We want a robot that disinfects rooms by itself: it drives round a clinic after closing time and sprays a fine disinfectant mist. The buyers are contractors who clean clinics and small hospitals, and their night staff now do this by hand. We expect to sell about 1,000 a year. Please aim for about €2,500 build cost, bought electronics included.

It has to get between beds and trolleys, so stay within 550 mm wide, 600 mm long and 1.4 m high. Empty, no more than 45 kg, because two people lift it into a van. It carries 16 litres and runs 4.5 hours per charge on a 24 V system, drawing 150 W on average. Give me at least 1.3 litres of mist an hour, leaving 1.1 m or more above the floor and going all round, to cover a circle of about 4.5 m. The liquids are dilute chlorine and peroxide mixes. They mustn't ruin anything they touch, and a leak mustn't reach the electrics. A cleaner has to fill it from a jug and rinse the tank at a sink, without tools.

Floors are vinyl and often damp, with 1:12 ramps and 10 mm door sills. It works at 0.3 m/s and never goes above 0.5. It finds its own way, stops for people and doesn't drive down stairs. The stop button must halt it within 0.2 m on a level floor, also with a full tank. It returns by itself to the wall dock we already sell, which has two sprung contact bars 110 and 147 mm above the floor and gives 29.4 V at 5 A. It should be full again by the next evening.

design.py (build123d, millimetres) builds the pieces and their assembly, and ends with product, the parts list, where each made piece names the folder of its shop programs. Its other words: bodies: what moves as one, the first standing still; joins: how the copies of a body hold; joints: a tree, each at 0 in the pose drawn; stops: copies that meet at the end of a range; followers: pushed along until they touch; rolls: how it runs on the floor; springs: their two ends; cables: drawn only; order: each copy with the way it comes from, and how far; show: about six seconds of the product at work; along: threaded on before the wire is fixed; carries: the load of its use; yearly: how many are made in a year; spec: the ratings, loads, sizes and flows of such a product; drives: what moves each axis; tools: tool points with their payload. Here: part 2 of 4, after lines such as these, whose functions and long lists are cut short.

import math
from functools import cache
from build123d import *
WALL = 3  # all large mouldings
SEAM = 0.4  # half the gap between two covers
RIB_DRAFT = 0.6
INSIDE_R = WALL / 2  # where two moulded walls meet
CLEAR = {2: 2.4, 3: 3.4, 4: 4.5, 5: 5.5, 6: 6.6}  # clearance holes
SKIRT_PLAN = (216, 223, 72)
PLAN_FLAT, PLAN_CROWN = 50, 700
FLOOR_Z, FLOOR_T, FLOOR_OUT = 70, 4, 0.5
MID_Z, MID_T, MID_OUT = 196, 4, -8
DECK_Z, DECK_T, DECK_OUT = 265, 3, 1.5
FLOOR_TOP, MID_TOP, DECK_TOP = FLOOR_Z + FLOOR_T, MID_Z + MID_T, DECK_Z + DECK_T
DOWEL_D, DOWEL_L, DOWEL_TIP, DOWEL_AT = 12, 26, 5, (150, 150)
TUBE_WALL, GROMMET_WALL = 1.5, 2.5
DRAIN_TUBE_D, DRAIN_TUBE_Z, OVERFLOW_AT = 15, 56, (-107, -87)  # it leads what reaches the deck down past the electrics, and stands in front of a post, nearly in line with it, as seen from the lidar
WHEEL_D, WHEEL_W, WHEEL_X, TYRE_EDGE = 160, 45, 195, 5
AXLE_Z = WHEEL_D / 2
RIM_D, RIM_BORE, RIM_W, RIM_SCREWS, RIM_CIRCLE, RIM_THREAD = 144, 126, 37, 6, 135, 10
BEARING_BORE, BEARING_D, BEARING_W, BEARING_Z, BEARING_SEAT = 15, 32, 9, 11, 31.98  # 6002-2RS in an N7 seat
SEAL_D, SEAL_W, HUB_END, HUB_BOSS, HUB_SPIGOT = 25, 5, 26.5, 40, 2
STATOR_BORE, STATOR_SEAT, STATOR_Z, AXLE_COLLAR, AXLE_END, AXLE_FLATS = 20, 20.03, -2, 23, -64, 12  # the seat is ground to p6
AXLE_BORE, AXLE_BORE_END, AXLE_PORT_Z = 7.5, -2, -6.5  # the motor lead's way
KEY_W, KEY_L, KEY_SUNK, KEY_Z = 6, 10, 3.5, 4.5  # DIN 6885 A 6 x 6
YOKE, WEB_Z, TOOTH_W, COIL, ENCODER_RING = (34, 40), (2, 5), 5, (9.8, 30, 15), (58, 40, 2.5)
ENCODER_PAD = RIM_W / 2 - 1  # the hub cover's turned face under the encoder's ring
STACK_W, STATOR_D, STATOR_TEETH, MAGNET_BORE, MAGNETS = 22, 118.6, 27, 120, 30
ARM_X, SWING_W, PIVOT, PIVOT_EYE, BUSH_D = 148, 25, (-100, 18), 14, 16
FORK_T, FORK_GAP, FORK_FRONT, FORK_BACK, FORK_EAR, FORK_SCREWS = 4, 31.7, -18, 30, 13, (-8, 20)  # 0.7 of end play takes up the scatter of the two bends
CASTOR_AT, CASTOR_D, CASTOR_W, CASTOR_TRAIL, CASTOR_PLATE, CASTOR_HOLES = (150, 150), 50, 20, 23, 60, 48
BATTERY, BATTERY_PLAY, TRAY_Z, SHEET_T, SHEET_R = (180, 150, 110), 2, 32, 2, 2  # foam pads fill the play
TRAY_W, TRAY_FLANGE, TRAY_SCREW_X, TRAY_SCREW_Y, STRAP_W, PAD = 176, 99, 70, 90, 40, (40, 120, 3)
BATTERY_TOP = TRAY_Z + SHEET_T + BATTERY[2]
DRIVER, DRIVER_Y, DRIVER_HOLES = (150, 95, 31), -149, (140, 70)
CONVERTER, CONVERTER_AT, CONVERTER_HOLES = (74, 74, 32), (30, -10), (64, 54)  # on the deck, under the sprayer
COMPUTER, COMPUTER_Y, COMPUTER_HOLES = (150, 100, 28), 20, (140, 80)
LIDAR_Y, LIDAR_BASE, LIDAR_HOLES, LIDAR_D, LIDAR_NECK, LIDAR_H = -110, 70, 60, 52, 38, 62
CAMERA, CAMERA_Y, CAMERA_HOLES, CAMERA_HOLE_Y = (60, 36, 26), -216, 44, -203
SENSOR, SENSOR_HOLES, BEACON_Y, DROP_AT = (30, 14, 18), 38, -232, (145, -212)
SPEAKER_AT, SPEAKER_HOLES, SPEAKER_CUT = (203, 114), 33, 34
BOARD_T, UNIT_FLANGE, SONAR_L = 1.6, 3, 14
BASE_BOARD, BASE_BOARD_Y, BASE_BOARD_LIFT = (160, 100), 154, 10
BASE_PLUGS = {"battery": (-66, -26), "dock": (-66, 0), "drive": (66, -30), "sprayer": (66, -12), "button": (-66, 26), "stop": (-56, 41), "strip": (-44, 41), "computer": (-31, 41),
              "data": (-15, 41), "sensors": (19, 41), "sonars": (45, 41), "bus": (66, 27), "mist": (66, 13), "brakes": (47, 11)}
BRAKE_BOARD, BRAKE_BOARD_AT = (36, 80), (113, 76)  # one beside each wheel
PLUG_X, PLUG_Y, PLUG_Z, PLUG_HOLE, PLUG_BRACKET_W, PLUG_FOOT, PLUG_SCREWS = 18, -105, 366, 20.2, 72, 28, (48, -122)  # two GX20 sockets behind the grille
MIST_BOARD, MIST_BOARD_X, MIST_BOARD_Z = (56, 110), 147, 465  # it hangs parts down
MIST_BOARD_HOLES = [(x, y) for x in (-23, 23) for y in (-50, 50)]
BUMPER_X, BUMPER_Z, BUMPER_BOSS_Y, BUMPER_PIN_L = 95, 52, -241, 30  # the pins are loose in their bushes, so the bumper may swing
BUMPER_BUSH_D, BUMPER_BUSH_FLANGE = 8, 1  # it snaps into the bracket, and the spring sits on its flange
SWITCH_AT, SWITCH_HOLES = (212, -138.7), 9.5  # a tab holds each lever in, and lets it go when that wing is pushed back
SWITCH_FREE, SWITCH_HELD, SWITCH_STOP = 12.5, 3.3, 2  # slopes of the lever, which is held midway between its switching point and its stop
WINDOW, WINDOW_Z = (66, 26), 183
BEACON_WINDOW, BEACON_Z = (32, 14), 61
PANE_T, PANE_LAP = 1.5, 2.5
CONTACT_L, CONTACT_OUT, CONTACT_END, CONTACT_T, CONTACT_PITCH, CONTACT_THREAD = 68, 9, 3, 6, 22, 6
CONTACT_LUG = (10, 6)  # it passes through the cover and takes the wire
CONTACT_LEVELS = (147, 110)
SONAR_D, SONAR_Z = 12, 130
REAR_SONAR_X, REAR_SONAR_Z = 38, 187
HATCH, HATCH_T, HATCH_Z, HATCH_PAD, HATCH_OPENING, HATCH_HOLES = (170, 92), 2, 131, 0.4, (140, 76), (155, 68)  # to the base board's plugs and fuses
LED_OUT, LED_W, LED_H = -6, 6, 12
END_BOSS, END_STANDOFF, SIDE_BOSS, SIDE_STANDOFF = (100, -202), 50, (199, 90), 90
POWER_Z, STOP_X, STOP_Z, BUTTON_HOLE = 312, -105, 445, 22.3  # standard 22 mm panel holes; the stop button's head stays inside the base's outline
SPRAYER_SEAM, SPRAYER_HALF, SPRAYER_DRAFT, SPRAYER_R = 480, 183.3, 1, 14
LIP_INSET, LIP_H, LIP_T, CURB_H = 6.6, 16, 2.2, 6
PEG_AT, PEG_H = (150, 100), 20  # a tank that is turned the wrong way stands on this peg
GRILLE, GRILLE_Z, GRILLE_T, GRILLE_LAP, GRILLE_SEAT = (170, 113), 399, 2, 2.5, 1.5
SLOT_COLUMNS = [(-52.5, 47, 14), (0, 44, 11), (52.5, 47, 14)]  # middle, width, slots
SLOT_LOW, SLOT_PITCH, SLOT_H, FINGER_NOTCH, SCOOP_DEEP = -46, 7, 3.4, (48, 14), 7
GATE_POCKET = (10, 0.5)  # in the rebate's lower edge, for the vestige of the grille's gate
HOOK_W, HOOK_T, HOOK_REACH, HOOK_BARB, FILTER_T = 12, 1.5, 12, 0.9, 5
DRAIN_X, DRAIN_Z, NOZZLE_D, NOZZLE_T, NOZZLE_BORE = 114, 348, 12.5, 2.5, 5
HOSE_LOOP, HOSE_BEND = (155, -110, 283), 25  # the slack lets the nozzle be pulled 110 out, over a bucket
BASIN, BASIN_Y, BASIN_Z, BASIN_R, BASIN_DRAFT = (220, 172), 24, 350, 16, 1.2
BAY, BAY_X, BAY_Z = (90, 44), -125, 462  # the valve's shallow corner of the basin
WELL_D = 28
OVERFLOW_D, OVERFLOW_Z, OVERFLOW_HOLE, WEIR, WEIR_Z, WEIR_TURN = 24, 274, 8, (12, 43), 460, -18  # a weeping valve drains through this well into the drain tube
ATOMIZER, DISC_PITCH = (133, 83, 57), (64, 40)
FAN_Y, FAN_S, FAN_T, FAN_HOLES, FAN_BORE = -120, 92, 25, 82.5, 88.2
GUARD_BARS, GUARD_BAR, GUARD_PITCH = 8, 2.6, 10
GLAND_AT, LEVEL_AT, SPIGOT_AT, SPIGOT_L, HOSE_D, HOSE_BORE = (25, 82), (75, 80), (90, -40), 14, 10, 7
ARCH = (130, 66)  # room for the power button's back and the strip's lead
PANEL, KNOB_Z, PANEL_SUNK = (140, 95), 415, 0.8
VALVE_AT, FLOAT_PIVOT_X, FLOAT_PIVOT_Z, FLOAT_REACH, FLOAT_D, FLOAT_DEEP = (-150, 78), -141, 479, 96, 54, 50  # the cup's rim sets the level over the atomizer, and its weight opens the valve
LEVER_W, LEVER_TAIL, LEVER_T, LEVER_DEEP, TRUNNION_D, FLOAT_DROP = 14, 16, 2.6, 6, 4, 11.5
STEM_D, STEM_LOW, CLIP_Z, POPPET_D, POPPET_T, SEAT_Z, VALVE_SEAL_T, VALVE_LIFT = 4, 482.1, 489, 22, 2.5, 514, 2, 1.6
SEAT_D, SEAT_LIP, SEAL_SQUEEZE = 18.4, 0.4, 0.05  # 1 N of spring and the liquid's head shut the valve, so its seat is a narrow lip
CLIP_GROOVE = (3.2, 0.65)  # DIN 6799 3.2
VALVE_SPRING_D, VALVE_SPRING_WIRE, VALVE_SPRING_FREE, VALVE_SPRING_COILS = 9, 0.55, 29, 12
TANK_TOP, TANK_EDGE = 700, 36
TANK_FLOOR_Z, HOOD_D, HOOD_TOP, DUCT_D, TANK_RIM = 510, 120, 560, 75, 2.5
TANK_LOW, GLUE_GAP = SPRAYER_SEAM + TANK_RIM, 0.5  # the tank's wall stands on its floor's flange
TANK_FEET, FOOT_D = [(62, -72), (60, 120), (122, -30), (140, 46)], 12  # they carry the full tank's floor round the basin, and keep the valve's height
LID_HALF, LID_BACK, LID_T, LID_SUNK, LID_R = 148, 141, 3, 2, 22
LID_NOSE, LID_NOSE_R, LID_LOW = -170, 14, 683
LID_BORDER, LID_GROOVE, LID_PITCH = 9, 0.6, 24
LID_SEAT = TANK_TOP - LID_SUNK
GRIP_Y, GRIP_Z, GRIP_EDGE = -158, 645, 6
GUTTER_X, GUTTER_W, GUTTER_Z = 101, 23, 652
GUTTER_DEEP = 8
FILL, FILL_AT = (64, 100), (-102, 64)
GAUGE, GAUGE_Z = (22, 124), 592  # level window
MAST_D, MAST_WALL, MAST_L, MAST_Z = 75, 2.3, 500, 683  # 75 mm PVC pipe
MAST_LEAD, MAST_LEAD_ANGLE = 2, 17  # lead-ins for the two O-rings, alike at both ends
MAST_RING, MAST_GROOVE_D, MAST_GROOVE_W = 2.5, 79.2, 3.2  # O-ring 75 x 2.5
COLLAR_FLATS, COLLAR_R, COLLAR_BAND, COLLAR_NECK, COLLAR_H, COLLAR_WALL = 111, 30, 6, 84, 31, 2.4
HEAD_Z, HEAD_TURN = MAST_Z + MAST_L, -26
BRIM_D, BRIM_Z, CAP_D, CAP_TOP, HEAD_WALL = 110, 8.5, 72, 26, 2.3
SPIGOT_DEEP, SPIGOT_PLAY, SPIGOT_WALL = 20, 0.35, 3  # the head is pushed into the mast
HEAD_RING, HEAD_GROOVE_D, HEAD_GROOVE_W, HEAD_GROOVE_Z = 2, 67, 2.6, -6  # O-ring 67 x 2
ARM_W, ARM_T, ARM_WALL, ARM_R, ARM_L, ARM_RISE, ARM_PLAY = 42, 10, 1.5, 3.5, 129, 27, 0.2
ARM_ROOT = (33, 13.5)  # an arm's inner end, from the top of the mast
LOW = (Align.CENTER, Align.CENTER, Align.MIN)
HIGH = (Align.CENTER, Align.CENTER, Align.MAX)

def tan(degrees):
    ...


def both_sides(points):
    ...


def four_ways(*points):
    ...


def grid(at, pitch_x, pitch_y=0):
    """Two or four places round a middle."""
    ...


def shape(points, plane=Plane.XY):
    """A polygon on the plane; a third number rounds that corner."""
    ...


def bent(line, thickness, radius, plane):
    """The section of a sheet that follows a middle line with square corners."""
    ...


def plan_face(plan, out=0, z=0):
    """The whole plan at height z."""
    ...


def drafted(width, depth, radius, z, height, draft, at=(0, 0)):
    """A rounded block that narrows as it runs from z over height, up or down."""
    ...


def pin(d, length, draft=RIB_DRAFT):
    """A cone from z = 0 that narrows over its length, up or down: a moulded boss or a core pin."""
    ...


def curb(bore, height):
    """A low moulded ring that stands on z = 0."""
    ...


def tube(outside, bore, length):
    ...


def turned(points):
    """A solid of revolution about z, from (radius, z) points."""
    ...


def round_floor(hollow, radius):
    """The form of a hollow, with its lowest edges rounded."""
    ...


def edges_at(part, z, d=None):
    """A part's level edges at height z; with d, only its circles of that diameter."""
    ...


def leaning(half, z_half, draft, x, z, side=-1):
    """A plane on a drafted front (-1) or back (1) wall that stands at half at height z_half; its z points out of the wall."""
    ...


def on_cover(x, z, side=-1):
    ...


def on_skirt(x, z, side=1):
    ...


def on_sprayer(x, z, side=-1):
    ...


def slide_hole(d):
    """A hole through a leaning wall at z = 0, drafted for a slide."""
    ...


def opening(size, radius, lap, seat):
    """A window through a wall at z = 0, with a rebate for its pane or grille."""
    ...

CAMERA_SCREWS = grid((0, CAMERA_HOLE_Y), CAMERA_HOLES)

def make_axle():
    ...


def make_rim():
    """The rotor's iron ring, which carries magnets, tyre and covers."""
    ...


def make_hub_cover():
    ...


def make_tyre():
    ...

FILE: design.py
# ---------------------------------------------------------------- sprayer housing

ROOF = SPRAYER_SEAM - WALL  # the underside of the housing's top
FAN_SCREWS = grid((0, FAN_Y), FAN_HOLES, FAN_HOLES)
MIST_BOARD_SCREWS = [(MIST_BOARD_X + x, y) for x, y in MIST_BOARD_HOLES]
HOOK_X = GRILLE[0] / 2 - GRILLE_LAP - 0.4  # the outside of the grille's rim and hooks


def sprayer_half(z):
    return SPRAYER_HALF - (z - SPRAYER_SEAM) * tan(SPRAYER_DRAFT)


def sprayer_block(inset, low, top):
    """The sprayer's tapered square form, at inset under its outside."""
    side = 2 * (sprayer_half(low) - inset)
    with BuildPart() as block:
        with BuildSketch(Plane.XY.offset(low)):
            Rectangle(side, side)
        extrude(amount=top - low, taper=SPRAYER_DRAFT)
        fillet(block.edges().group_by(Axis.Z)[1], SPRAYER_R - inset)
    return block.part


def basin(inset):
    """The basin with its shallow bay, its weir and the overflow's well, grown by inset."""
    overflow, blend = Location((*OVERFLOW_AT, SPRAYER_SEAM), (0, 0, WEIR_TURN)), 2 + WALL - inset
    with BuildPart() as pool:
        add(round_floor(drafted(BASIN[0] + 2 * inset, BASIN[1] + 2 * inset, BASIN_R + inset, SPRAYER_SEAM, BASIN_Z - inset - SPRAYER_SEAM, BASIN_DRAFT, (0, BASIN_Y)), 3 + inset))
        with Locations(overflow):
            add(round_floor(pin(OVERFLOW_D + 2 * inset, OVERFLOW_Z - inset - SPRAYER_SEAM, 1), INSIDE_R + inset))
        bay = drafted(BAY[0] + 2 * inset, BAY[1] + 2 * inset, 8 + inset, SPRAYER_SEAM, BAY_Z - inset - SPRAYER_SEAM, BASIN_DRAFT, (BAY_X, VALVE_AT[1]))
        weir = overflow * drafted(WEIR[0] + 2 * inset, WEIR[1], 2.5 + inset, 0, WEIR_Z - inset - SPRAYER_SEAM, BASIN_DRAFT, (0, WEIR[1] / 2))
        for channel in (bay, weir):
            add(round_floor(channel, INSIDE_R + inset))
            fillet([edge for edge in pool.edges(Select.NEW) if edge.center().Z < SPRAYER_SEAM - 0.1], blend)
    return pool.part


@cache
def housing_body(inset):
    """The housing's solid form at inset under its outside, with the basin, its overflow and the four wells that stand on the deck."""
    with BuildPart() as body:
        add(sprayer_block(inset, DECK_TOP, SPRAYER_SEAM - inset))
        if inset < WALL:
            chamfer(body.edges().group_by(Axis.Z)[-1], 0.8)
        add(basin(inset), mode=Mode.SUBTRACT)
        with Locations(*[(x, y, SPRAYER_SEAM) for x, y in four_ways(DOWEL_AT)]):
            add(pin(WELL_D + 2 * inset, DECK_TOP + WALL - inset - SPRAYER_SEAM, 1), mode=Mode.SUBTRACT)
        top = body.faces().sort_by(Axis.Z)[-1]
        if inset == WALL:  # every wall meets the roof in a radius
            fillet(top.edges(), INSIDE_R)
        elif inset == 0:  # the basin's mouth and the floors of the wells
            fillet(max(top.inner_wires(), key=lambda wire: wire.length).edges(), WALL)
            fillet(body.edges().filter_by(GeomType.CIRCLE).filter_by_position(Axis.Z, DECK_TOP + 1, DECK_TOP + WALL + 1), INSIDE_R)
    return body.part


def make_housing():
    lip, rib_low = 2 * (SPRAYER_HALF - LIP_INSET), GRILLE_Z - HOOK_W
    rib_back = -sprayer_half(GRILLE_Z) + HOOK_REACH
    cradle = [(-6, BAY_Z), (6, BAY_Z), (5, FLOAT_PIVOT_Z + 5), (2.3, FLOAT_PIVOT_Z + 5), (2.1, FLOAT_PIVOT_Z - 2, 2), (-2.1, FLOAT_PIVOT_Z - 2, 2), (-2.3, FLOAT_PIVOT_Z + 5), (-5, FLOAT_PIVOT_Z + 5)]
    with BuildPart() as housing:
        add(housing_body(0))
        add(housing_body(WALL), mode=Mode.SUBTRACT)
        # the lip and the peg that locate the tank, and curbs that keep drips out of fan and wells
        add(drafted(lip, lip, SPRAYER_R - LIP_INSET, SPRAYER_SEAM, LIP_H, 1) - drafted(lip - 2 * LIP_T + 0.4, lip - 2 * LIP_T + 0.4, SPRAYER_R - LIP_INSET - LIP_T, SPRAYER_SEAM + LIP_H, -LIP_H, 1))
        with Locations((0, FAN_Y, SPRAYER_SEAM)):
            add(curb(FAN_BORE + 1, CURB_H))
        with Locations((*PEG_AT, SPRAYER_SEAM)):
            add(curb(FOOT_D - 5, PEG_H))
        with BuildSketch(Plane.XY.offset(ROOF)):  # the fan's outlet, with bars that keep fingers out when the tank is off
            with Locations((0, FAN_Y)):
                Circle(FAN_BORE / 2)
                with GridLocations(GUARD_PITCH, 0, GUARD_BARS, 1):
                    Rectangle(GUARD_BAR, FAN_S, mode=Mode.SUBTRACT)
        extrude(amount=WALL, mode=Mode.SUBTRACT)
        with Locations(*[(x, y, SPRAYER_SEAM) for x, y in four_ways(DOWEL_AT)]):
            add(curb(WELL_D + 1, CURB_H / 2))
        with Locations(*[(x, y, SPRAYER_SEAM) for x, y in FAN_SCREWS]):
            Hole(CLEAR[5] / 2, WALL)
        with Locations(*[(x, y, DECK_TOP + WALL) for x, y in four_ways(DOWEL_AT)]):
            Hole(DOWEL_D / 2 + 0.4, WALL)
        with Locations((*OVERFLOW_AT, OVERFLOW_Z)):
            Hole(OVERFLOW_HOLE / 2, WALL)
        # bosses for the mist board
        with Locations(*[(x, y, ROOF) for x, y in MIST_BOARD_SCREWS]):
            add(pin(6.4, MIST_BOARD_Z - ROOF))
        with Locations(*[(x, y, MIST_BOARD_Z) for x, y in MIST_BOARD_SCREWS]):
            add(pin(2.35, ROOF - MIST_BOARD_Z - 1), mode=Mode.SUBTRACT)
        # in the basin: ribs round the atomizer, seats of gland and level switch, drain spigot, the float's cradles and its stop
        for x, y in grid((0, 0), ATOMIZER[0] + 2.8, 40):
            add(drafted(2.2, 16, 0.5, BASIN_Z, 14, RIB_DRAFT, (x, y)))
        for x, y in grid((0, 0), 100, ATOMIZER[1] + 2.8):
            add(drafted(16, 2.2, 0.5, BASIN_Z, 14, RIB_DRAFT, (x, y)))
        with Locations((*GLAND_AT, BASIN_Z)):
            Hole(6.15, WALL)
        with Locations((*LEVEL_AT, BASIN_Z)):
            Hole(4.15, WALL)
        with Locations((*SPIGOT_AT, BASIN_Z - WALL)):
            add(pin(HOSE_BORE + 0.6, -SPIGOT_L))
        with Locations((*SPIGOT_AT, BASIN_Z)):
            add(pin(4.6, -WALL - SPIGOT_L), mode=Mode.SUBTRACT)
        for side in (-1, 1):
            at = (FLOAT_PIVOT_X, VALVE_AT[1] + side * (LEVER_W / 2 + 1.7))
            add(extrude(shape(cradle, Plane((*at, 0), (1, 0, 0), (0, -1, 0))), 2, both=True, mode=Mode.PRIVATE) & drafted(20, 2.6, 0.5, BAY_Z, 25, RIB_DRAFT, at))
        add(drafted(2.2, LEVER_W + 4, 0.5, BAY_Z, FLOAT_PIVOT_Z - LEVER_DEEP - BAY_Z, RIB_DRAFT, VALVE_AT))
        # front: the grille's window with two ribs for its hooks, and the drain
        for side in (-1, 1):
            add(drafted(3, 2 * HOOK_REACH, 1.1, ROOF, rib_low - ROOF, 0.52, (side * (HOOK_X + 1.1), rib_back + 0.7 - HOOK_REACH)) & sprayer_block(1, rib_low, ROOF))
        with Locations(on_sprayer(0, GRILLE_Z)):
            add(opening(GRILLE, 4, GRILLE_LAP, GRILLE_SEAT), mode=Mode.SUBTRACT)
            add(drafted(GATE_POCKET[0], 2 * GATE_POCKET[1] + 4, 1, 1, -1 - GRILLE_SEAT, 2.5, (0, 1.7 - GRILLE[1] / 2)), mode=Mode.SUBTRACT)
        with Locations(on_sprayer(DRAIN_X, DRAIN_Z)):
            add(slide_hole(HOSE_D), mode=Mode.SUBTRACT)
        # back: the stop button's hole, the knob's sunk panel and the arch
        with Locations(on_sprayer(STOP_X, STOP_Z, 1)):
            add(slide_hole(BUTTON_HOLE), mode=Mode.SUBTRACT)
        with Locations(on_sprayer(0, KNOB_Z, 1)):
            add(drafted(*PANEL, 8, 1, -1 - PANEL_SUNK, 5), mode=Mode.SUBTRACT)
            add(slide_hole(7.3), mode=Mode.SUBTRACT)
            with Locations((7.8, 0)):
                add(slide_hole(3), mode=Mode.SUBTRACT)
        arch = [(-ARCH[0] / 2 - 3, DECK_Z), (ARCH[0] / 2 + 3, DECK_Z), (ARCH[0] / 2, DECK_TOP + ARCH[1], 10), (-ARCH[0] / 2, DECK_TOP + ARCH[1], 10)]
        extrude(shape(arch, Plane.XZ.offset(-SPRAYER_HALF)), 8, both=True, mode=Mode.SUBTRACT)
    return housing.part


GRILLE_RIM = (2 * HOOK_X, GRILLE[1] - 2 * GRILLE_LAP - 0.8)
SCOOP_W, SCOOP_LOW = FINGER_NOTCH[0] - 0.4, GRILLE[1] / 2 - FINGER_NOTCH[1] + 0.2


def scoop(grown):
    """The finger's pocket behind the grille's notch, grown by its wall."""
    low, top = SCOOP_LOW - grown, GRILLE_RIM[1] / 2 - HOOK_T + grown
    return round_floor(drafted(SCOOP_W + 2 * grown, top - low, 4 + grown, 0, -SCOOP_DEEP - grown, 1, (0, (low + top) / 2)), HOOK_T / 2 + grown)


def make_grille():
    """Its back lies on z = 0."""
    catch = GRILLE_SEAT - HOOK_REACH - 0.1
    hook = [(HOOK_X, 0), (HOOK_X - 0.1, catch + 0.4), (HOOK_X + HOOK_BARB, catch - 0.6), (HOOK_X + HOOK_BARB, catch - 1.2),  # a 45 degree ramp lets go at about 30 N
            (HOOK_X - 0.4, catch - 4), (HOOK_X - HOOK_T + 0.2, catch - 4), (HOOK_X - HOOK_T, 0)]
    inside = [size - 2 * HOOK_T + 0.2 for size in GRILLE_RIM]
    with BuildPart() as grille:
        add(drafted(*GRILLE, 4, 0, GRILLE_T, 2))
        add(drafted(*GRILLE_RIM, 2.5, 0, -FILTER_T, 1) - drafted(*inside, 1.5, -FILTER_T, FILTER_T, 1))  # rim round the filter
        add(scoop(HOOK_T))
        fillet(grille.faces().filter_by(Plane.XY).filter_by_position(Axis.Z, -0.01, 0.01).sort_by(SortBy.AREA)[-1].edges(), GRILLE_T / 2)
        for x, width, count in SLOT_COLUMNS:
            with Locations(*[(x, SLOT_LOW + k * SLOT_PITCH) for k in range(count)]):
                Box(width, SLOT_H, GRILLE_T, align=LOW, mode=Mode.SUBTRACT)
        with Locations((0, GRILLE[1] / 2)):
            add(drafted(FINGER_NOTCH[0], 2 * FINGER_NOTCH[1], 4, GRILLE_T, -GRILLE_T, 1), mode=Mode.SUBTRACT)
        add(scoop(0), mode=Mode.SUBTRACT)
        with PolarLocations(0, 2):
            with Locations((HOOK_X, 0, 0)):
                Box(6, HOOK_W + 4, FILTER_T, align=HIGH, mode=Mode.SUBTRACT)
            add(extrude(shape(hook, Plane.XZ), HOOK_W / 2, both=True, mode=Mode.PRIVATE) & drafted(300, HOOK_W, 1, 0, catch - 4, 1))
    return grille.part


def filter_outline():
    """It is cut a little larger than its rim, and notched round the finger's pocket."""
    (x, y), notch = [size / 2 - HOOK_T + 0.5 for size in GRILLE_RIM], SCOOP_W / 2 + HOOK_T
    half = [(x, -y, 2), (x, y, 2), (notch, y, 2), (notch, SCOOP_LOW - HOOK_T, 3)]
    return half + [(-x, *rest) for x, *rest in half[::-1]]


def make_filter():
    with BuildPart() as foam:
        extrude(shape(filter_outline()), FILTER_T, (0, 0, 1))
    return foam.part


# ---------------------------------------------------------------- float and valve

SPRING_SEAT_Z = CLIP_Z + 0.6 + 0.8  # on the clip and its washer
POPPET_UNDER = SEAT_Z + VALVE_SEAL_T - SEAL_SQUEEZE - STEM_LOW


def make_float():
    """An upturned cup on a lever; the origin is the pivot."""
    beam, middle = FLOAT_REACH + LEVER_TAIL, ((FLOAT_REACH - LEVER_TAIL) / 2, 0)
    with BuildPart() as lever:
        add(drafted(beam, LEVER_W, 3, 0, LEVER_T, 2, middle))
        add(drafted(beam, LEVER_W, 3, 0, -LEVER_DEEP, 1, middle))
        add(drafted(beam - 3.8, LEVER_W - 3.8, 1.2, -LEVER_DEEP, LEVER_DEEP, 1, middle), mode=Mode.SUBTRACT)
        with Locations((FLOAT_REACH, 0, 0)):
            add(pin(FLOAT_D, LEVER_T, 2))
            add(pin(FLOAT_D, -FLOAT_DEEP, 1))
            with Locations((0, 0, -FLOAT_DEEP)):
                add(pin(FLOAT_D - 4.4, FLOAT_DEEP, 1), mode=Mode.SUBTRACT)
        with Locations(*[Location((0, side * (LEVER_W / 2 - 1), 0), (-90 * side, 0, 0)) for side in (-1, 1)]):
            Cylinder(TRUNNION_D / 2, 6, align=LOW)
    return lever.part


def make_poppet():
    """Its tip lies on z = 0."""
    r, root, groove, under = STEM_D / 2, CLIP_GROOVE[0] / 2, CLIP_Z - STEM_LOW, POPPET_UNDER
    profile = [(0, 0), (r - 1, 0), (r, 1), (r, groove), (root, groove), (root, groove + CLIP_GROOVE[1]), (r, groove + CLIP_GROOVE[1]), (r, under), (POPPET_D / 2, under), (POPPET_D / 2, under + POPPET_T), (0, under + POPPET_T)]
    with BuildPart() as poppet:
        revolve(shape(profile, Plane.XZ))
    return poppet.part


def make_valve_seal():
    return tube(POPPET_D, STEM_D - 0.5, VALVE_SEAL_T)


def make_valve_spring():
    return tube(VALVE_SPRING_D, VALVE_SPRING_D - 2 * VALVE_SPRING_WIRE, TANK_FLOOR_Z - SPRING_SEAT_Z)


# ---------------------------------------------------------------- tank, lids and collar

SLEEVE_D = MAST_D + 0.6 + 2 * COLLAR_WALL
MAST_BORE = MAST_D - 2 * MAST_WALL


@cache
def tank_body(inset):
    """The tank's solid form at inset under its outside, with the seat of the lids, the finger recess and the gutter that drains the seat into it."""
    foot, crown, top = SPRAYER_HALF - inset, sprayer_half(TANK_TOP - inset) - inset, TANK_TOP - inset
    width, back = 2 * (LID_HALF + 0.6 + inset), LID_BACK + 0.6 + inset
    with BuildPart() as grip:
        add(drafted(width + 0.2, 100, 6 + inset, TANK_TOP + 5, GRIP_Z - inset - TANK_TOP - 5, 1, (0, GRIP_Y + inset - 50)))
        fillet(grip.edges().group_by(Axis.Z)[0], 4 + inset)
    with BuildPart() as body:
        for plane, radius, mode in ((Plane.YZ, TANK_EDGE - inset, Mode.ADD), (Plane.XZ, 0, Mode.INTERSECT)):  # side view, then front view
            extrude(shape([(-foot, SPRAYER_SEAM), (foot, SPRAYER_SEAM), (crown, top, radius), (-crown, top, radius)], plane), SPRAYER_HALF + 1, both=True, mode=mode)
        flanks = body.faces().sort_by(Axis.X)
        fillet([e for f in (flanks[0], flanks[-1]) for e in f.edges() if e.center().Z > SPRAYER_SEAM + 1], SPRAYER_R - inset)
        add(grip.part, mode=Mode.SUBTRACT)
        fillet(body.edges(Select.NEW), GRIP_EDGE - inset)
        add(drafted(width + 0.4, 400, LID_R + 0.8 + inset, LID_SEAT - inset + 10, -10, 1, (0, back + 0.2 - 200)), mode=Mode.SUBTRACT)
        gutter = [(GUTTER_W / 2 + inset, -inset, 10 + inset), (GUTTER_W / 2 + 1 + inset, TANK_TOP - GUTTER_Z)]
        wall = leaning(-GRIP_Y - GUTTER_DEEP - inset, GUTTER_Z, 1, GUTTER_X, GUTTER_Z)
        extrude(shape([(-x, *rest) for x, *rest in gutter[::-1]] + gutter, wall), 2 * GUTTER_DEEP, (0, -1, 0), mode=Mode.SUBTRACT)
    return body.part


def make_tank():
    groove, bore, under = MAST_GROOVE_D / 2, MAST_D / 2 + 0.2, LID_SEAT - WALL
    socket = [(groove + 0.05, LID_SEAT), (groove, LID_SEAT - MAST_GROOVE_W), (bore + 0.15, LID_SEAT - MAST_GROOVE_W), (bore, MAST_Z), (MAST_BORE / 2, MAST_Z), (MAST_BORE / 2, MAST_Z - WALL),
              (bore + 2.6, MAST_Z - WALL), (bore + 2.9, under - 3), (groove + WALL, under), (groove + WALL, LID_SEAT)]
    with BuildPart() as tank:
        add(tank_body(0))
        add(tank_body(WALL), mode=Mode.SUBTRACT)
        split(bisect_by=Plane.XY.offset(TANK_LOW))
        with Locations((0, 0, LID_SEAT)):  # the mast's socket and the collar's curb
            Hole(groove + 1, WALL)
            add(curb(SLEEVE_D + 0.6, WALL))
        revolve(shape(socket, Plane.XZ))
        for end in (-1, 1):  # filling holes
            add(drafted(*FILL, 18, LID_SEAT, -WALL, 2, (FILL_AT[0], end * FILL_AT[1])), mode=Mode.SUBTRACT)
        with Locations(on_sprayer(0, GAUGE_Z, 1)):
            add(opening(GAUGE, GAUGE[0] / 2 - 1, 4, PANE_T), mode=Mode.SUBTRACT)
    return tank.part


def duct_profile(inset):
    """Hood and mist duct, at inset under their outside."""
    return [(HOOD_D / 2 - 1.2 * inset, TANK_FLOOR_Z + WALL - 0.4 * inset), (DUCT_D / 2 + 2 - inset, HOOD_TOP - 0.2 * inset, 30 + inset), (DUCT_D / 2 - inset, MAST_Z - WALL)]


KEY_FEET = [(-PEG_AT[1], PEG_AT[0]), (-PEG_AT[0], -PEG_AT[1]), (PEG_AT[1], -PEG_AT[0])]  # one of them meets the peg in each wrong position


def make_tank_floor():  # bonded into the tank
    top, guide = TANK_FLOOR_Z + WALL, SPRING_SEAT_Z + VALVE_LIFT
    hood, neck, leg = HOOD_D / 2, MAST_BORE / 2 - 0.1, TANK_FLOOR_Z - SPRAYER_SEAM
    duct = [(hood - 0.6, SPRAYER_SEAM + 2), (hood, TANK_FLOOR_Z), *duct_profile(0), (neck, MAST_Z - WALL), (neck - 0.1, MAST_Z - 0.5), (neck - 1.3, MAST_Z - 0.5), *duct_profile(WALL + 0.4)[::-1], (hood - 2.6, SPRAYER_SEAM + 2)]
    with BuildPart() as floor:
        add(sprayer_block(0, SPRAYER_SEAM, TANK_LOW))
        add(sprayer_block(WALL + GLUE_GAP, SPRAYER_SEAM, top))
        fillet(floor.edges().group_by(Axis.Z)[-1], INSIDE_R + TANK_RIM)
        add(sprayer_block(WALL + GLUE_GAP + TANK_RIM, SPRAYER_SEAM, TANK_FLOOR_Z), mode=Mode.SUBTRACT)
        fillet(edges_at(floor, TANK_FLOOR_Z), INSIDE_R)
        with Locations((0, 0, top)):
            Hole(hood - 2, WALL)
        revolve(shape(duct, Plane.XZ))
        fillet([edge for z in (TANK_FLOOR_Z, top) for edge in edges_at(floor, z, HOOD_D)], INSIDE_R / 2)
        with Locations(*[(x, y, SPRAYER_SEAM) for x, y in both_sides(TANK_FEET) + KEY_FEET]):
            add(Pos(0, 0, leg) * pin(FOOT_D, -leg) - pin(FOOT_D - 4.2, leg))
        fillet(edges_at(floor, TANK_FLOOR_Z, FOOT_D), INSIDE_R / 2)
        with Locations((*VALVE_AT, top)):
            add(turned([(SEAT_D / 2 - 1, 0), (SEAT_D / 2 + 1, 0), ((SEAT_D + SEAT_LIP) / 2, SEAT_Z - top), ((SEAT_D - SEAT_LIP) / 2, SEAT_Z - top)]))
            with Locations((0, 0, -WALL)):
                add(pin(7.6, guide - TANK_FLOOR_Z))
            add(pin(STEM_D + 0.7, guide - top), mode=Mode.SUBTRACT)
            with PolarLocations(6.3, 4):
                Hole(1.6, WALL)
    return floor.part


def hexagon(flats, radius, z):
    with BuildSketch(Plane.XY.offset(z)) as sketch:
        RegularPolygon(flats / 2, 6, major_radius=False)
        fillet(sketch.vertices(), radius)
    return sketch.sketch


def lid_profile(inset):
    return [(LID_BACK, LID_T - inset), (LID_NOSE + 0.5 + inset, LID_T - inset, LID_NOSE_R - inset), (LID_NOSE + inset, LID_LOW - LID_SEAT)]


@cache
def lid_grooves():
    """A border groove, and slanting flutes inside it."""
    width, depth, radius = 2 * (LID_HALF - LID_BORDER), LID_BACK - LID_BORDER + LID_HALF, LID_R - LID_BORDER
    with BuildSketch() as flutes:
        with Locations(Rot(0, 0, 45)):
            with GridLocations(LID_PITCH, 0, 16, 1):
                Rectangle(1.6, 2 * width)
    with BuildSketch() as grooves:
        RectangleRounded(width - 5, depth - 5, radius - 2.5)
        add(flutes.sketch, mode=Mode.SUBTRACT)
        lands = grooves.sketch
        RectangleRounded(width, depth, radius)
        add(lands, mode=Mode.SUBTRACT)
    return Pos(0, LID_BACK - LID_BORDER - depth / 2, LID_T) * grooves.sketch


def lid(side):
    """One half of the lid; z = 0 is its underside."""
    with BuildPart() as half:
        extrude(shape(lid_profile(0) + lid_profile(LID_T)[::-1], Plane.YZ.offset(side * SEAM)), side * (LID_HALF - SEAM))
        fillet(half.edges().filter_by(Axis.Z).group_by(Axis.Y)[-1].sort_by(Axis.X)[-(side > 0)], LID_R)
        extrude(hexagon(COLLAR_FLATS + 1.6, COLLAR_R + 0.8, 0), LID_T, mode=Mode.SUBTRACT)
        extrude(lid_grooves(), LID_GROOVE, (0, 0, -1), mode=Mode.SUBTRACT)
    return half.part


def make_fixed_lid():
    return lid(1)


def make_filler_lid():
    return lid(-1)


def collar_body(inset):
    """The collar's solid form at inset under its outside."""
    top = COLLAR_H - 1.7 * inset
    neck = COLLAR_NECK + (COLLAR_FLATS - COLLAR_NECK) * (COLLAR_H - top) / (COLLAR_H - COLLAR_BAND) - 2.2 * inset
    sections = [hexagon(COLLAR_FLATS - 2 * inset, COLLAR_R - inset, 0), hexagon(COLLAR_FLATS - 2 * inset - 0.3, COLLAR_R - inset, COLLAR_BAND - inset / 4), hexagon(neck, neck / 2 - 3, top)]
    with BuildPart() as body:
        loft(sections, ruled=True)
    return body.part


def make_collar():
    with BuildPart() as collar:
        add(collar_body(0))
        add(collar_body(COLLAR_WALL), mode=Mode.SUBTRACT)
        with Locations((0, 0, COLLAR_H - 2)):  # sleeve that guides the mast and keeps its O-ring down
            add(pin(SLEEVE_D + 0.4, 2 - COLLAR_H))
        add(pin(MAST_D + 1.6, COLLAR_H, 1), mode=Mode.SUBTRACT)
    return collar.part


# ---------------------------------------------------------------- mast and head


def make_mast():
    inside, outside, lead = MAST_BORE / 2, MAST_D / 2, MAST_LEAD * tan(MAST_LEAD_ANGLE)
    end = [(inside, MAST_LEAD), (inside + lead, 0), (outside - lead, 0), (outside, MAST_LEAD)]
    with BuildPart() as mast:
        revolve(shape(end + [(r, MAST_L - z) for r, z in end[::-1]], Plane.XZ))
    return mast.part


def make_head_socket(grooved=True):
    """z = 0 lies on the mast's end."""
    grip, brim = MAST_BORE / 2 - SPIGOT_PLAY, BRIM_D / 2
    profile = [(grip - 0.4, -SPIGOT_DEEP), (grip, 0, 0.8), (MAST_D / 2 + 1, 0), (brim - 0.1, BRIM_Z - 1.5), (brim, BRIM_Z), (brim - 2.5, BRIM_Z), (brim - 2.6, BRIM_Z + 1.4), (brim - 3.8, BRIM_Z + 1.4),
               (brim - 4, BRIM_Z - 0.6, 1.2), (MAST_D / 2 + 0.5, HEAD_WALL), (grip - SPIGOT_WALL, HEAD_WALL, 2), (grip - SPIGOT_WALL - 0.4, -SPIGOT_DEEP)]
    with BuildPart() as socket:
        revolve(shape(profile, Plane.XZ))
        if grooved:
            add(Pos(0, 0, HEAD_GROOVE_Z - HEAD_GROOVE_W / 2) * tube(MAST_D, HEAD_GROOVE_D, HEAD_GROOVE_W), mode=Mode.SUBTRACT)
    return socket.part


def cap_profile(inset):
    return [(BRIM_D / 2 - 1.04 * inset, BRIM_Z), (BRIM_D / 2 - 0.1 - 1.04 * inset, BRIM_Z + 2.5 - 0.4 * inset), (CAP_D / 2 - 0.3 * inset, CAP_TOP - inset, 8 - inset), (0, CAP_TOP - inset)]


def arm_place(k):
    """At the inner end of an arm, z along it, from the top of the mast."""
    return Rot(0, 0, 90 * k) * Pos(ARM_ROOT[0], 0, ARM_ROOT[1]) * Rot(0, 90 - ARM_RISE, 0) * Rot(0, 0, 90)


def cap_blank():
    return turned(cap_profile(0) + cap_profile(HEAD_WALL)[::-1])


def make_head_cap():
    with BuildPart() as cap:
        add(cap_blank())
        with BuildSketch(*[Plane(arm_place(k)) for k in range(4)]):
            RectangleRounded(ARM_W + ARM_PLAY, ARM_T + ARM_PLAY, ARM_R + ARM_PLAY / 2)
        extrude(amount=BRIM_D / 3, mode=Mode.SUBTRACT)
    return cap.part


def make_mist_arm():
    with BuildPart() as arm:
        with BuildSketch():
            RectangleRounded(ARM_W, ARM_T, ARM_R)
            RectangleRounded(ARM_W - 2 * ARM_WALL, ARM_T - 2 * ARM_WALL, ARM_R - ARM_WALL, mode=Mode.SUBTRACT)
        extrude(amount=ARM_L)
    return arm.part


# ---------------------------------------------------------------- standard parts

LOCK_NUTS = {4: (4, 7, 5), 6: (6, 10, 7), 8: (8, 13, 9.2)}  # thread, flats, height
HEADS = {"ISO7380": {4: (7.6, 2.2), 6: (10.5, 3.3)}, "ISO7045": {2: (4, 1.6), 3: (5.6, 2.4)}, "ISO4762": {5: (8.5, 5)}, "TAPPING": {2.9: (5.5, 2.4), 5: (8, 2.4)}}


def hex_prism(flats, height):
    with BuildPart() as prism:
        with BuildSketch():
            RegularPolygon(flats / 2, 6, major_radius=False)
        extrude(amount=height)
    return prism.part


@cache
def make_screw(kind, d, length):
    across, high = HEADS[kind][d]
    crown = [(across / 2, high, 0.5)] if kind == "ISO4762" else [(across / 2, high / 5), (0.35 * across, high, high / 2)]
    with BuildPart() as screw:
        revolve(shape([(0, -length), (0.4 * d, -length), (d / 2, 0.1 * d - length), (d / 2, 0), (across / 2, 0), *crown, (0, high)], Plane.XZ))
        with Locations((0, 0, high)):
            add(hex_prism(0.6 * d, -0.6 * high), mode=Mode.SUBTRACT)
    return screw.part


@cache
def make_shoulder_screw(d, length, thread, thread_l, head, head_h):
    with BuildPart() as screw:
        revolve(shape([(0, -thread_l), (thread / 2, -thread_l), (thread / 2, 0), (d / 2, 0), (d / 2, length), (head / 2, length), (head / 2, length + head_h, 0.5), (0, length + head_h)], Plane.XZ))
        with Locations((0, 0, length + head_h)):
            add(hex_prism(d / 2, -0.6 * head_h), mode=Mode.SUBTRACT)
    return screw.part


@cache
def make_nut(d, flats, height):
    with BuildPart() as nut:
        add(hex_prism(flats, height))
        Hole(d / 2)
    return nut.part


@cache
def make_ring(outside, bore, length):
    """A washer or a bearing's ring."""
    return tube(outside, bore, length)


@cache
def make_bush(bore, outside, length, flange, flange_t):
    r, low = bore / 2 + 0.03, flange_t - length
    return turned([(r, low), (outside / 2 - 0.4, low), (outside / 2, low + 0.4), (outside / 2, 0), (flange / 2, 0), (flange / 2, flange_t), (r, flange_t)])


@cache
def make_snap_bush():
    r, outside, catch = 3.2, BUMPER_BUSH_D / 2 - 0.03, -SHEET_T - 0.1
    return turned([(r, -4), (outside - 0.2, -4), (outside + 0.45, catch), (outside, catch), (outside, 0), (6, 0), (6, BUMPER_BUSH_FLANGE), (r, BUMPER_BUSH_FLANGE)])


@cache
def make_standoff(d, length, flats):
    with BuildPart() as standoff:
        add(hex_prism(flats, length))
        Cylinder(d / 2, 2 * d, align=HIGH)
        with Locations((0, 0, length)):
            Hole(d / 2, 2 * d)
    return standoff.part


@cache
def make_grommet(d, panel):
    bore, hole, lip = d / 2, d / 2 + GROMMET_WALL, d / 2 + GROMMET_WALL + 1.5
    return turned([(bore, 2, 0.8), (lip, 2, 1.2), (lip, 0), (hole, 0), (hole, -panel), (lip - 0.7, -panel), (hole - 0.5, -panel - 2), (bore, -panel - 2, 0.8)])

def make_key():
    with BuildPart() as key:
        with BuildSketch():
            SlotOverall(KEY_L, KEY_W)
        extrude(amount=KEY_W)
    return key.part


def make_shaft_seal():
    lip, outside = BEARING_BORE / 2, SEAL_D / 2
    return turned([(outside, 0), (outside, SEAL_W), (lip + 0.6, SEAL_W), (lip, 1.5), (lip + 0.8, 0.5), (lip + 1.8, 0.5), (lip + 1.8, SEAL_W - 1.2), (outside - 1.2, SEAL_W - 1.2), (outside - 1.2, 0)])


def make_end_cap():
    outside = SEAL_D / 2
    return turned([(outside, 0), (outside, SEAL_W), (0, SEAL_W), (0, SEAL_W - 1.2), (outside - 1.2, SEAL_W - 1.2), (outside - 1.2, 0)])


def make_e_clip():
    with BuildPart() as clip:
        add(tube(7, 3.2, 0.6))
        with Locations((3, 0)):
            Box(6, 2.7, 0.6, align=LOW, mode=Mode.SUBTRACT)
    return clip.part


def make_o_ring(bore, cord):
    with BuildPart() as ring:
        Torus((bore + cord) / 2, cord / 2)
    return ring.part


def make_ring_terminal():
    with BuildPart() as terminal:
        with BuildSketch():
            Circle(3.3)
            with Locations((3.5, 0)):
                Rectangle(7, 3.4)
            Circle(1.6, mode=Mode.SUBTRACT)
        extrude(amount=0.8)
        with Locations(Location((5.5, 0, 2.5), (0, 90, 0))):
            Cylinder(2.45, 10.5, align=LOW)
    return terminal.part


def make_gland():
    with BuildPart() as gland:
        revolve(shape([(0, -8), (6, -8), (6, 5.5), (8.35, 5.5), (8.35, 17), (6, 22), (0, 22)], Plane.XZ))
        add(hex_prism(15, 3.5))
        Hole(2.5)
    return gland.part


# ---------------------------------------------------------------- bought units

CASTOR_AXLE = (-CASTOR_TRAIL, 0, CASTOR_D / 2 - FLOOR_Z)


def make_castor_plate():
    with BuildPart() as plate:
        with BuildSketch():
            RectangleRounded(CASTOR_PLATE, CASTOR_PLATE, 5)
            with GridLocations(CASTOR_HOLES, CASTOR_HOLES, 2, 2):
                Circle(3.1, mode=Mode.SUBTRACT)
        extrude(amount=-2)
        revolve(shape([(0, -2), (14.4, -2), (18.4, -5.8), (4, -5.8), (4, -12.2), (5.8, -12.2), (3.6, -14), (0, -14)], Plane.XZ))  # upper race and king pin
    return plate.part


def make_castor_fork():
    x, _, z = CASTOR_AXLE
    with BuildPart() as fork:
        extrude(bent([(-13.5, z - 8), (-13.5, -11), (13.5, -11), (13.5, z - 8)], 2, 3, Plane.YZ), CASTOR_D, both=True)
        extrude(shape([(20, -10), (-20, -10), (x - 9, z - 8, 7), (x + 3, z - 8, 7), (20, -18)], Plane.XZ), CASTOR_D, both=True, mode=Mode.INTERSECT)
        with Locations((0, 0, -10)):
            Cone(20, 18.4, 4, align=LOW)
            Cylinder(4.1, 10, mode=Mode.SUBTRACT)
        with Locations(Location(CASTOR_AXLE, (90, 0, 0))):
            Cylinder(3, 34)
            with Locations((0, 0, 14.5), (0, 0, -18.4)):
                add(hex_prism(10, 3.9))
    return fork.part


def make_castor_wheel():
    r, half = CASTOR_D / 2, CASTOR_W / 2
    side = [(3.1, 12.3), (7.4, 12.3), (7.4, 4), (16.5, 4), (16.5, half), (r, half, 3.2)]
    return turned(side + [(a, -z, *rest) for a, z, *rest in side[::-1]])


def make_stator():
    (inner, outer), (low, high), half, seat, tip = YOKE, WEB_Z, STACK_W / 2, STATOR_BORE / 2, STATOR_D / 2
    hub = [(seat, STATOR_Z), (seat + 6, STATOR_Z), (seat + 6, low), (inner, low), (inner, -half), (outer, -half), (outer, half), (inner, half), (inner, high), (seat + 6, high), (seat + 6, BEARING_Z - 1), (seat, BEARING_Z - 1)]
    with BuildPart() as stator:
        revolve(shape(hub, Plane.XZ))
        with BuildSketch():
            Circle(tip)
            Circle(tip - 2.8, mode=Mode.SUBTRACT)
            with PolarLocations(tip, STATOR_TEETH, 180 / STATOR_TEETH):
                Rectangle(8, 2.4, mode=Mode.SUBTRACT)
            with PolarLocations((outer + tip) / 2 - 1, STATOR_TEETH):
                Rectangle(tip - outer, TOOTH_W)
        extrude(amount=half, both=True)
        with Locations((seat, 0)):
            Box(5.6, KEY_W, STACK_W, mode=Mode.SUBTRACT)
    return stator.part


def make_winding():
    with BuildPart() as coil:
        with BuildSketch(Plane.YZ.offset(YOKE[1] + 0.2)):
            RectangleRounded(*COIL[:2], 3)
            Rectangle(TOOTH_W, STACK_W, mode=Mode.SUBTRACT)
        extrude(amount=COIL[2])
    with BuildPart() as winding:
        with PolarLocations(0, STATOR_TEETH):
            add(coil.part)
    return winding.part


def make_magnet_ring():
    with BuildPart() as magnets:
        with BuildSketch():
            Circle(RIM_BORE / 2 - 0.05)
            Circle(MAGNET_BORE / 2, mode=Mode.SUBTRACT)
            with PolarLocations(MAGNET_BORE / 2, MAGNETS):
                Rectangle(4, 0.8, mode=Mode.SUBTRACT)
        extrude(amount=STACK_W / 2, both=True)
    return magnets.part


def make_encoder_reader():
    with BuildPart() as reader:
        Box(16, 10, 2, align=HIGH)
        Box(10, 6, WEB_Z[0] + ENCODER_PAD - ENCODER_RING[2] - 0.8, align=HIGH)
    return reader.part


def make_battery():
    with BuildPart() as battery:
        Box(*BATTERY, align=LOW)
        fillet(battery.edges(), 3)
        with Locations((BASE_PLUGS["battery"][0], 50, BATTERY[2])):
            Box(16, 9, 6, align=LOW)  # XT60 socket
    return battery.part


def finned_case(size, holes):
    """A unit's aluminium case on a flange."""
    with BuildPart() as case:
        Box(*size[:2], UNIT_FLANGE, align=LOW)
        Box(holes[0] - 12, *size[1:], align=LOW)
        with GridLocations(*holes, 2, 2):
            Hole(CLEAR[4] / 2)
        with Locations((0, 0, size[2])):
            with GridLocations(0, 6, 1, 5):
                Box(holes[0], 3, 5, align=HIGH, mode=Mode.SUBTRACT)
    return case.part


def make_converter():
    return finned_case(CONVERTER, CONVERTER_HOLES)


def make_driver():
    return finned_case(DRIVER, DRIVER_HOLES)


def make_computer():
    return finned_case(COMPUTER, COMPUTER_HOLES)


def make_lidar_base():
    with BuildPart() as base:
        with BuildSketch():
            RectangleRounded(LIDAR_BASE, LIDAR_BASE, 5)
            with GridLocations(LIDAR_HOLES, LIDAR_HOLES, 2, 2):
                Circle(CLEAR[3] / 2, mode=Mode.SUBTRACT)
        extrude(amount=UNIT_FLANGE)
        Cylinder(LIDAR_D / 2, LIDAR_NECK, align=LOW)
        with Locations((0, 0, LIDAR_NECK)):
            Hole(10.05, 10)
    return base.part


def make_lidar_head():
    r = LIDAR_D / 2 - 1
    with BuildPart() as head:
        revolve(shape([(0, LIDAR_NECK - 9.9), (10, LIDAR_NECK - 9.9), (10, LIDAR_NECK + 0.3), (r, LIDAR_NECK + 0.3), (r, LIDAR_H, 3), (0, LIDAR_H)], Plane.XZ))
        with Locations(*[Location((x, -r, (LIDAR_NECK + LIDAR_H) / 2), (90, 0, 0)) for x in (-7, 7)]):
            Hole(5.5, 5)
    return head.part


def make_camera():
    """It hangs from z = 0."""
    with BuildPart() as camera:
        Box(*CAMERA, align=HIGH)
        fillet(camera.edges().filter_by(Axis.Y), 3)
        with Locations(*[Location((x, -CAMERA[1] / 2, WINDOW_Z - MID_Z), (90, 0, 0)) for x in (-20, 0, 20)]):
            Hole(4.5, 1.5)
        with Locations(*[(x, y - CAMERA_Y) for x, y in CAMERA_SCREWS]):
            Hole(1.5, 7)
    return camera.part


def eared_sensor(eyes):
    with BuildPart() as sensor:
        Box(*SENSOR, align=HIGH)
        with BuildSketch():
            SlotOverall(SENSOR_HOLES + 8, 8)
            with GridLocations(SENSOR_HOLES, 0, 2, 1):
                Circle(CLEAR[3] / 2, mode=Mode.SUBTRACT)
        extrude(amount=-2)
        with Locations(*eyes):
            Hole(3.5, 1.5)
    return sensor.part


def make_beacon_receiver():
    return eared_sensor([Location((x, -SENSOR[1] / 2, BEACON_Z - FLOOR_Z), (90, 0, 0)) for x in (-8, 8)])


def make_drop_sensor():
    return eared_sensor([Location((x, 0, -SENSOR[2]), (180, 0, 0)) for x in (-8, 8)])


def make_sonar():
    r = SONAR_D / 2
    return turned([(0, -SONAR_L), (r - 0.5, -SONAR_L), (r, 0.5 - SONAR_L), (r, 0), (r + 1, 0), (r + 1, 1.2, 0.8), (r - 1, 1.2), (r - 1, 0.6), (0, 0.6)])


def make_speaker():
    """It faces down."""
    with BuildPart() as speaker:
        with BuildSketch():
            RectangleRounded(40, 40, 3.5)
            Circle(SPEAKER_CUT / 2 - 1, mode=Mode.SUBTRACT)
            with GridLocations(SPEAKER_HOLES, SPEAKER_HOLES, 2, 2):
                Circle(1.6, mode=Mode.SUBTRACT)
        extrude(amount=1)
        revolve(shape([(0, 4), (6, 6), (15, 0.5), (18, 0.5), (15, 9), (15, 19), (0, 19)], Plane.XZ))
    return speaker.part


SWITCH_T, SWITCH_HINGE, SWITCH_TABS = 6.4, (-8.6, 7.6, 3.2), -9.3


def make_switch_case():
    with BuildPart() as case:
        with Locations((0, 2.2)):
            Box(19.8, 10.2, SWITCH_T, align=LOW)
        with Locations(*[(x, SWITCH_TABS + 3.2, SWITCH_T / 2) for x in (-8, 0.8, 8)]):
            Box(0.5, 6.4, 3.2)
        with GridLocations(SWITCH_HOLES, 0, 2, 1):
            Hole(1.175)
        with Locations(SWITCH_HINGE):
            Cylinder(0.65, 3.8, mode=Mode.SUBTRACT)
    return case.part


def make_switch_lever():
    with BuildPart() as lever:
        with Locations(Location(SWITCH_HINGE, (0, 0, SWITCH_HELD))):
            Cylinder(0.6, 3.6)
            with Locations((8, 0)):
                Box(16, 0.3, 3.6)
    return lever.part


SOCKET_BACK, PLUG_END = 13.5, 46


def make_gx_socket():
    """GX20; z = 0 lies on the panel's back."""
    return turned([(0, -SOCKET_BACK), (6.2, -SOCKET_BACK), (6.2, -8.5), (10, -8.5), (10, -2.5), (12, -2.5), (12, 0), (10, 0), (10, 13), (8.5, 13), (8.5, 1), (0, 1)])


def make_gx_plug():
    return turned([(0, 1), (8.35, 1), (8.35, 13), (10, 13), (10, 4.5), (11.75, 4.5), (11.75, 16.5), (10.5, 16.5), (10.5, 35), (7, 38), (7, PLUG_END), (0, PLUG_END)])


def make_led_strip():
    with BuildPart() as strip:
        extrude(plan_face(SKIRT_PLAN, LED_OUT), LED_H)
        extrude(plan_face(SKIRT_PLAN, LED_OUT - LED_W), LED_H, mode=Mode.SUBTRACT)
        with Locations((-PLAN_FLAT, SKIRT_PLAN[1])):
            Box(4, 40, LED_H, align=LOW, mode=Mode.SUBTRACT)
    return strip.part


STOP_DEEP, POWER_DEEP = 47, 37


def make_stop_body():
    return turned([(0, -13), (11, -13), (11, 0), (14.75, 0), (14.75, 11, 1.2), (9.15, 11), (9.15, 5), (0, 5)])


def make_stop_head():
    return turned([(0, 10), (9, 10), (9, 20), (20, 20, 1.5), (20, 39, 9.5), (0, 39)])


def make_stop_contacts():
    with BuildPart() as contacts:
        with Locations((0, 0, -13)):
            Box(29.5, 29.5, 6, align=HIGH)
            with GridLocations(0, 10, 1, 2):
                Box(38, 9.7, STOP_DEEP - 13, align=HIGH)
    return contacts.part


def make_power_body():
    with BuildPart() as body:
        revolve(shape([(0, -30), (10, -30), (10, -16), (11, -16), (11, 0), (12.5, 0), (12.5, 1.4), (11.7, 2.2), (8.6, 2.2), (8.6, -3.3), (0, -3.3)], Plane.XZ))
        with Locations((0, 0, -POWER_DEEP)):
            with GridLocations(5.5, 0, 3, 1):
                Box(0.5, 2.8, 8, align=LOW)
    return body.part


def make_power_button():
    return turned([(0, -0.3), (8.5, -0.3), (8.5, 2.5, 0.3), (0, 2.5)])


POT_LUGS, KNOB_LIFT = (0, -17.5, -3.5), 4.2


def make_pot_body():
    with BuildPart() as body:
        revolve(shape([(0, -8.5), (8.25, -8.5, 0.8), (8.25, 0), (3.5, 0), (3.5, 7), (3.05, 7), (3.05, -1), (6, -1), (6, -2.5), (0, -2.5)], Plane.XZ))
        with Locations((0, POT_LUGS[1] / 2, POT_LUGS[2])):
            Box(14, -POT_LUGS[1], 1.4)
        with Locations((7.8, 0, 0.5)):
            Box(0.9, 2.4, 2)
    return body.part


def make_pot_shaft():
    with BuildPart() as shaft:
        revolve(shape([(0, -2.4), (5.5, -2.4), (5.5, -1.1), (3, -1.1), (3, 19.5), (2.5, 20), (0, 20)], Plane.XZ))
        with Locations((0, 3, 10)):
            Box(6, 3, 10, align=LOW, mode=Mode.SUBTRACT)
    return shaft.part


def make_knob():
    with BuildPart() as knob:
        revolve(shape([(0, 17), (3, 17), (3, 3), (4.75, 3), (4.75, 17.5), (17.5, 17.5), (17.5, 0), (20, 0), (20, 20, 1), (0, 20)], Plane.XZ))
        with Locations((0, 2.5, 6)):
            Box(5.4, 2, 11, align=LOW)
        with Locations((0, 0, 3)):
            with PolarLocations(20.6, 24):
                Cylinder(1.6, 17, align=LOW, mode=Mode.SUBTRACT)
    return knob.part


def make_fan_frame():
    """The air leaves at z = 0."""
    with BuildPart() as frame:
        with BuildSketch(Plane.XY, Plane.XY.offset(FAN_T - 4)):
            RectangleRounded(FAN_S, FAN_S, 4)
            with GridLocations(FAN_HOLES, FAN_HOLES, 2, 2):
                Circle(2.15, mode=Mode.SUBTRACT)
        extrude(amount=4)
        Cylinder(FAN_S / 2 - 0.2, FAN_T, align=LOW)
        Hole(FAN_BORE / 2)
        Cylinder(18.5, 3, align=LOW)
        with PolarLocations(0, 2, angular_range=180):
            Box(FAN_BORE + 1, 4.2, 3, align=LOW)
    return frame.part


def make_fan_rotor():
    with BuildPart() as blade:
        for r, lean in ((17, 48), (FAN_BORE / 2, 28)):
            with BuildSketch(Plane.YZ.offset(r) * Location((0, FAN_T / 2 + 1.5))):
                Rectangle(18 / math.sin(math.radians(lean)), 1.2, rotation=lean)
        loft()
        Cylinder(FAN_BORE / 2 - 1.2, FAN_T, align=LOW, mode=Mode.INTERSECT)
    with BuildPart() as rotor:
        revolve(shape([(0, 3.2), (18.5, 3.2), (18.5, FAN_T - 0.5, 1.5), (0, FAN_T - 0.5)], Plane.XZ))
        with PolarLocations(0, 7):
            add(blade.part)
    return rotor.part


def make_atomizer():
    with BuildPart() as block:
        with BuildSketch():
            RectangleRounded(*ATOMIZER[:2], 6)
        extrude(amount=ATOMIZER[2] - 3)
        with Locations(*[(x, y, ATOMIZER[2]) for x, y in grid((0, 0), *DISC_PITCH)]):
            Cylinder(15, 3, align=HIGH)  # retaining rings round the 20 mm discs
            Hole(8.5, 5)
    return block.part


def make_level_switch():
    return turned([(0, -12), (4, -12), (4, 0), (8, 0), (8, 4), (4, 4), (4, 50), (11, 50, 2), (11, 68, 2), (4, 68), (4, 74), (6, 74), (6, 76), (0, 76)])


def make_drain_hose():
    mouth = on_sprayer(DRAIN_X, DRAIN_Z)
    top, (x, _, z) = (*SPIGOT_AT, BASIN_Z - WALL - 1), HOSE_LOOP
    with BuildPart() as hose:
        with BuildLine() as path:
            FilletPolyline(top, (*SPIGOT_AT, z), (x, SPIGOT_AT[1], z), HOSE_LOOP, mouth.offset(-50).origin, mouth.origin, radius=HOSE_BEND)
        with BuildSketch(Plane(top)):
            Circle(HOSE_D / 2)
            Circle(HOSE_BORE / 2, mode=Mode.SUBTRACT)
        sweep(path=path.wire())
    return hose.part


def make_drain_nozzle():
    """Its barb swells the hose in the wall's hole, and its flange lies on the wall."""
    bore, stem = NOZZLE_BORE / 2, HOSE_BORE / 2 + 0.2
    return turned([(bore, -14), (stem - 0.5, -14), (stem + 0.4, -9), (stem, -9), (stem, 0), (NOZZLE_D / 2, 0), (NOZZLE_D / 2, NOZZLE_T, 1), (bore, NOZZLE_T)])


def make_drain_plug():
    r = NOZZLE_BORE / 2 + 0.15
    with BuildPart() as plug:
        revolve(shape([(0, -9), (r - 0.6, -9), (r, -7), (r, 0), (4.5, 0), (4.5, 1.5), (0, 1.5)], Plane.XZ))
        extrude(shape([(-4, 1.5), (4, 1.5), (4, 11, 3), (-4, 11, 3)], Plane.XZ), 1, both=True)  # the tab
    return plug.part


# ---------------------------------------------------------------- assembly


def upright(points, z):
    return [Pos(x, y, z) for x, y in points]


def hanging(points, z):
    return [Pos(x, y, z) * OVER for x, y in points]


SIDES, SIDE_NAMES = (-1, 1), ("right", "left")
OVER, ROUND = Rot(180, 0, 0), Rot(0, 0, 180)
CASTORS = [at * Rot(0, 0, -90) for at in upright(four_ways(CASTOR_AT), FLOOR_Z)]
WHEELS = [Pos(side * WHEEL_X, 0, AXLE_Z) * Rot(0, 90 * side, 0) for side in SIDES]
HUB_FACES = [wheel * turn for wheel in WHEELS for turn in (OVER, Pos())]  # inner, outer
LEAD_MOUTHS = [Pos(0, 0, AXLE_END) * OVER, Location((0, AXLE_COLLAR / 2, AXLE_PORT_Z), (-90, 0, 0))]
ARMS = upright(both_sides([(ARM_X, 0)]), AXLE_Z)
PIVOTS = [arm * Pos(0, *PIVOT) * Rot(0, 90 * side, 0) for arm, side in zip(ARMS, SIDES)]
PIVOT_END = FORK_GAP / 2 + FORK_T - 40  # of the 40 mm shoulder
BUMPER_PINS = [Location((side * BUMPER_X, BUMPER_BOSS_Y, BUMPER_Z), (-90, 0, 0)) for side in SIDES]
BUMPER_SWITCHES = [Pos(-SWITCH_AT[0], SWITCH_AT[1], FLOOR_TOP + SWITCH_T) * Rot(0, 180, 0), Pos(*SWITCH_AT, FLOOR_TOP)]
SONARS = [on_cover(0, SONAR_Z).location, *[on_cover(side * REAR_SONAR_X, REAR_SONAR_Z, 1).location for side in SIDES]]
CONTACT_BACKS = [on_cover(side * CONTACT_PITCH / 2, z).offset(-WALL).location * Rot(0, 180, 0) for side in SIDES for z in CONTACT_LEVELS]
CONTACT_LUGS = [on_cover(0, z).offset(-CONTACT_LUG[1]).location * Rot(0, 180, 0) for z in CONTACT_LEVELS]
HATCH_SEAT = on_cover(0, HATCH_Z, 1).offset(HATCH_PAD).location
BATTERY_PADS = [Pos(0, 0, BATTERY_TOP + BATTERY_PLAY - PAD[2]),  # under the strap, then round the waist
                *[Rot(0, 0, 90 * k) * Pos(BATTERY[k % 2] / 2, 0, FLOOR_Z + FLOOR_T / 2) * Rot(0, 90, 0) for k in range(4)]]
BRAKE_BOARDS = upright(both_sides([BRAKE_BOARD_AT]), FLOOR_TOP + BASE_BOARD_LIFT)
SOCKETS = [Location((side * PLUG_X, PLUG_Y + SHEET_T / 2, PLUG_Z), (90, 0, 0)) for side in SIDES]  # signals, supply
DRAIN = on_sprayer(DRAIN_X, DRAIN_Z).location
END_FEET, SIDE_FEET = hanging(four_ways(END_BOSS)[::-1], DECK_TOP + END_STANDOFF), hanging(four_ways(SIDE_BOSS), DECK_TOP + SIDE_STANDOFF)
STOP, POWER = on_sprayer(STOP_X, STOP_Z, 1).location, on_skirt(0, POWER_Z).location
POT = on_sprayer(0, KNOB_Z, 1).offset(-WALL).location
FAN, LIDAR = Pos(0, FAN_Y, ROOF) * OVER, Pos(0, LIDAR_Y, MID_TOP)
MAIN_BOARD, SPRAYER_BOARD = Pos(0, BASE_BOARD_Y, FLOOR_TOP + BASE_BOARD_LIFT), Pos(MIST_BOARD_X, 0, MIST_BOARD_Z) * Rot(0, 180, 0)
HEAD = Pos(0, 0, HEAD_Z) * Rot(0, 0, HEAD_TURN)

if __name__ == "__main__":
    castor_plate, castor_fork, castor_wheel = make_castor_plate(), make_castor_fork(), make_castor_wheel()
    axle, key, stator, winding, reader = make_axle(), make_key(), make_stator(), make_winding(), make_encoder_reader()
    rim, magnet_ring, tyre, hub_cover, shaft_seal, end_cap = make_rim(), make_magnet_ring(), make_tyre(), make_hub_cover(), make_shaft_seal(), make_end_cap()
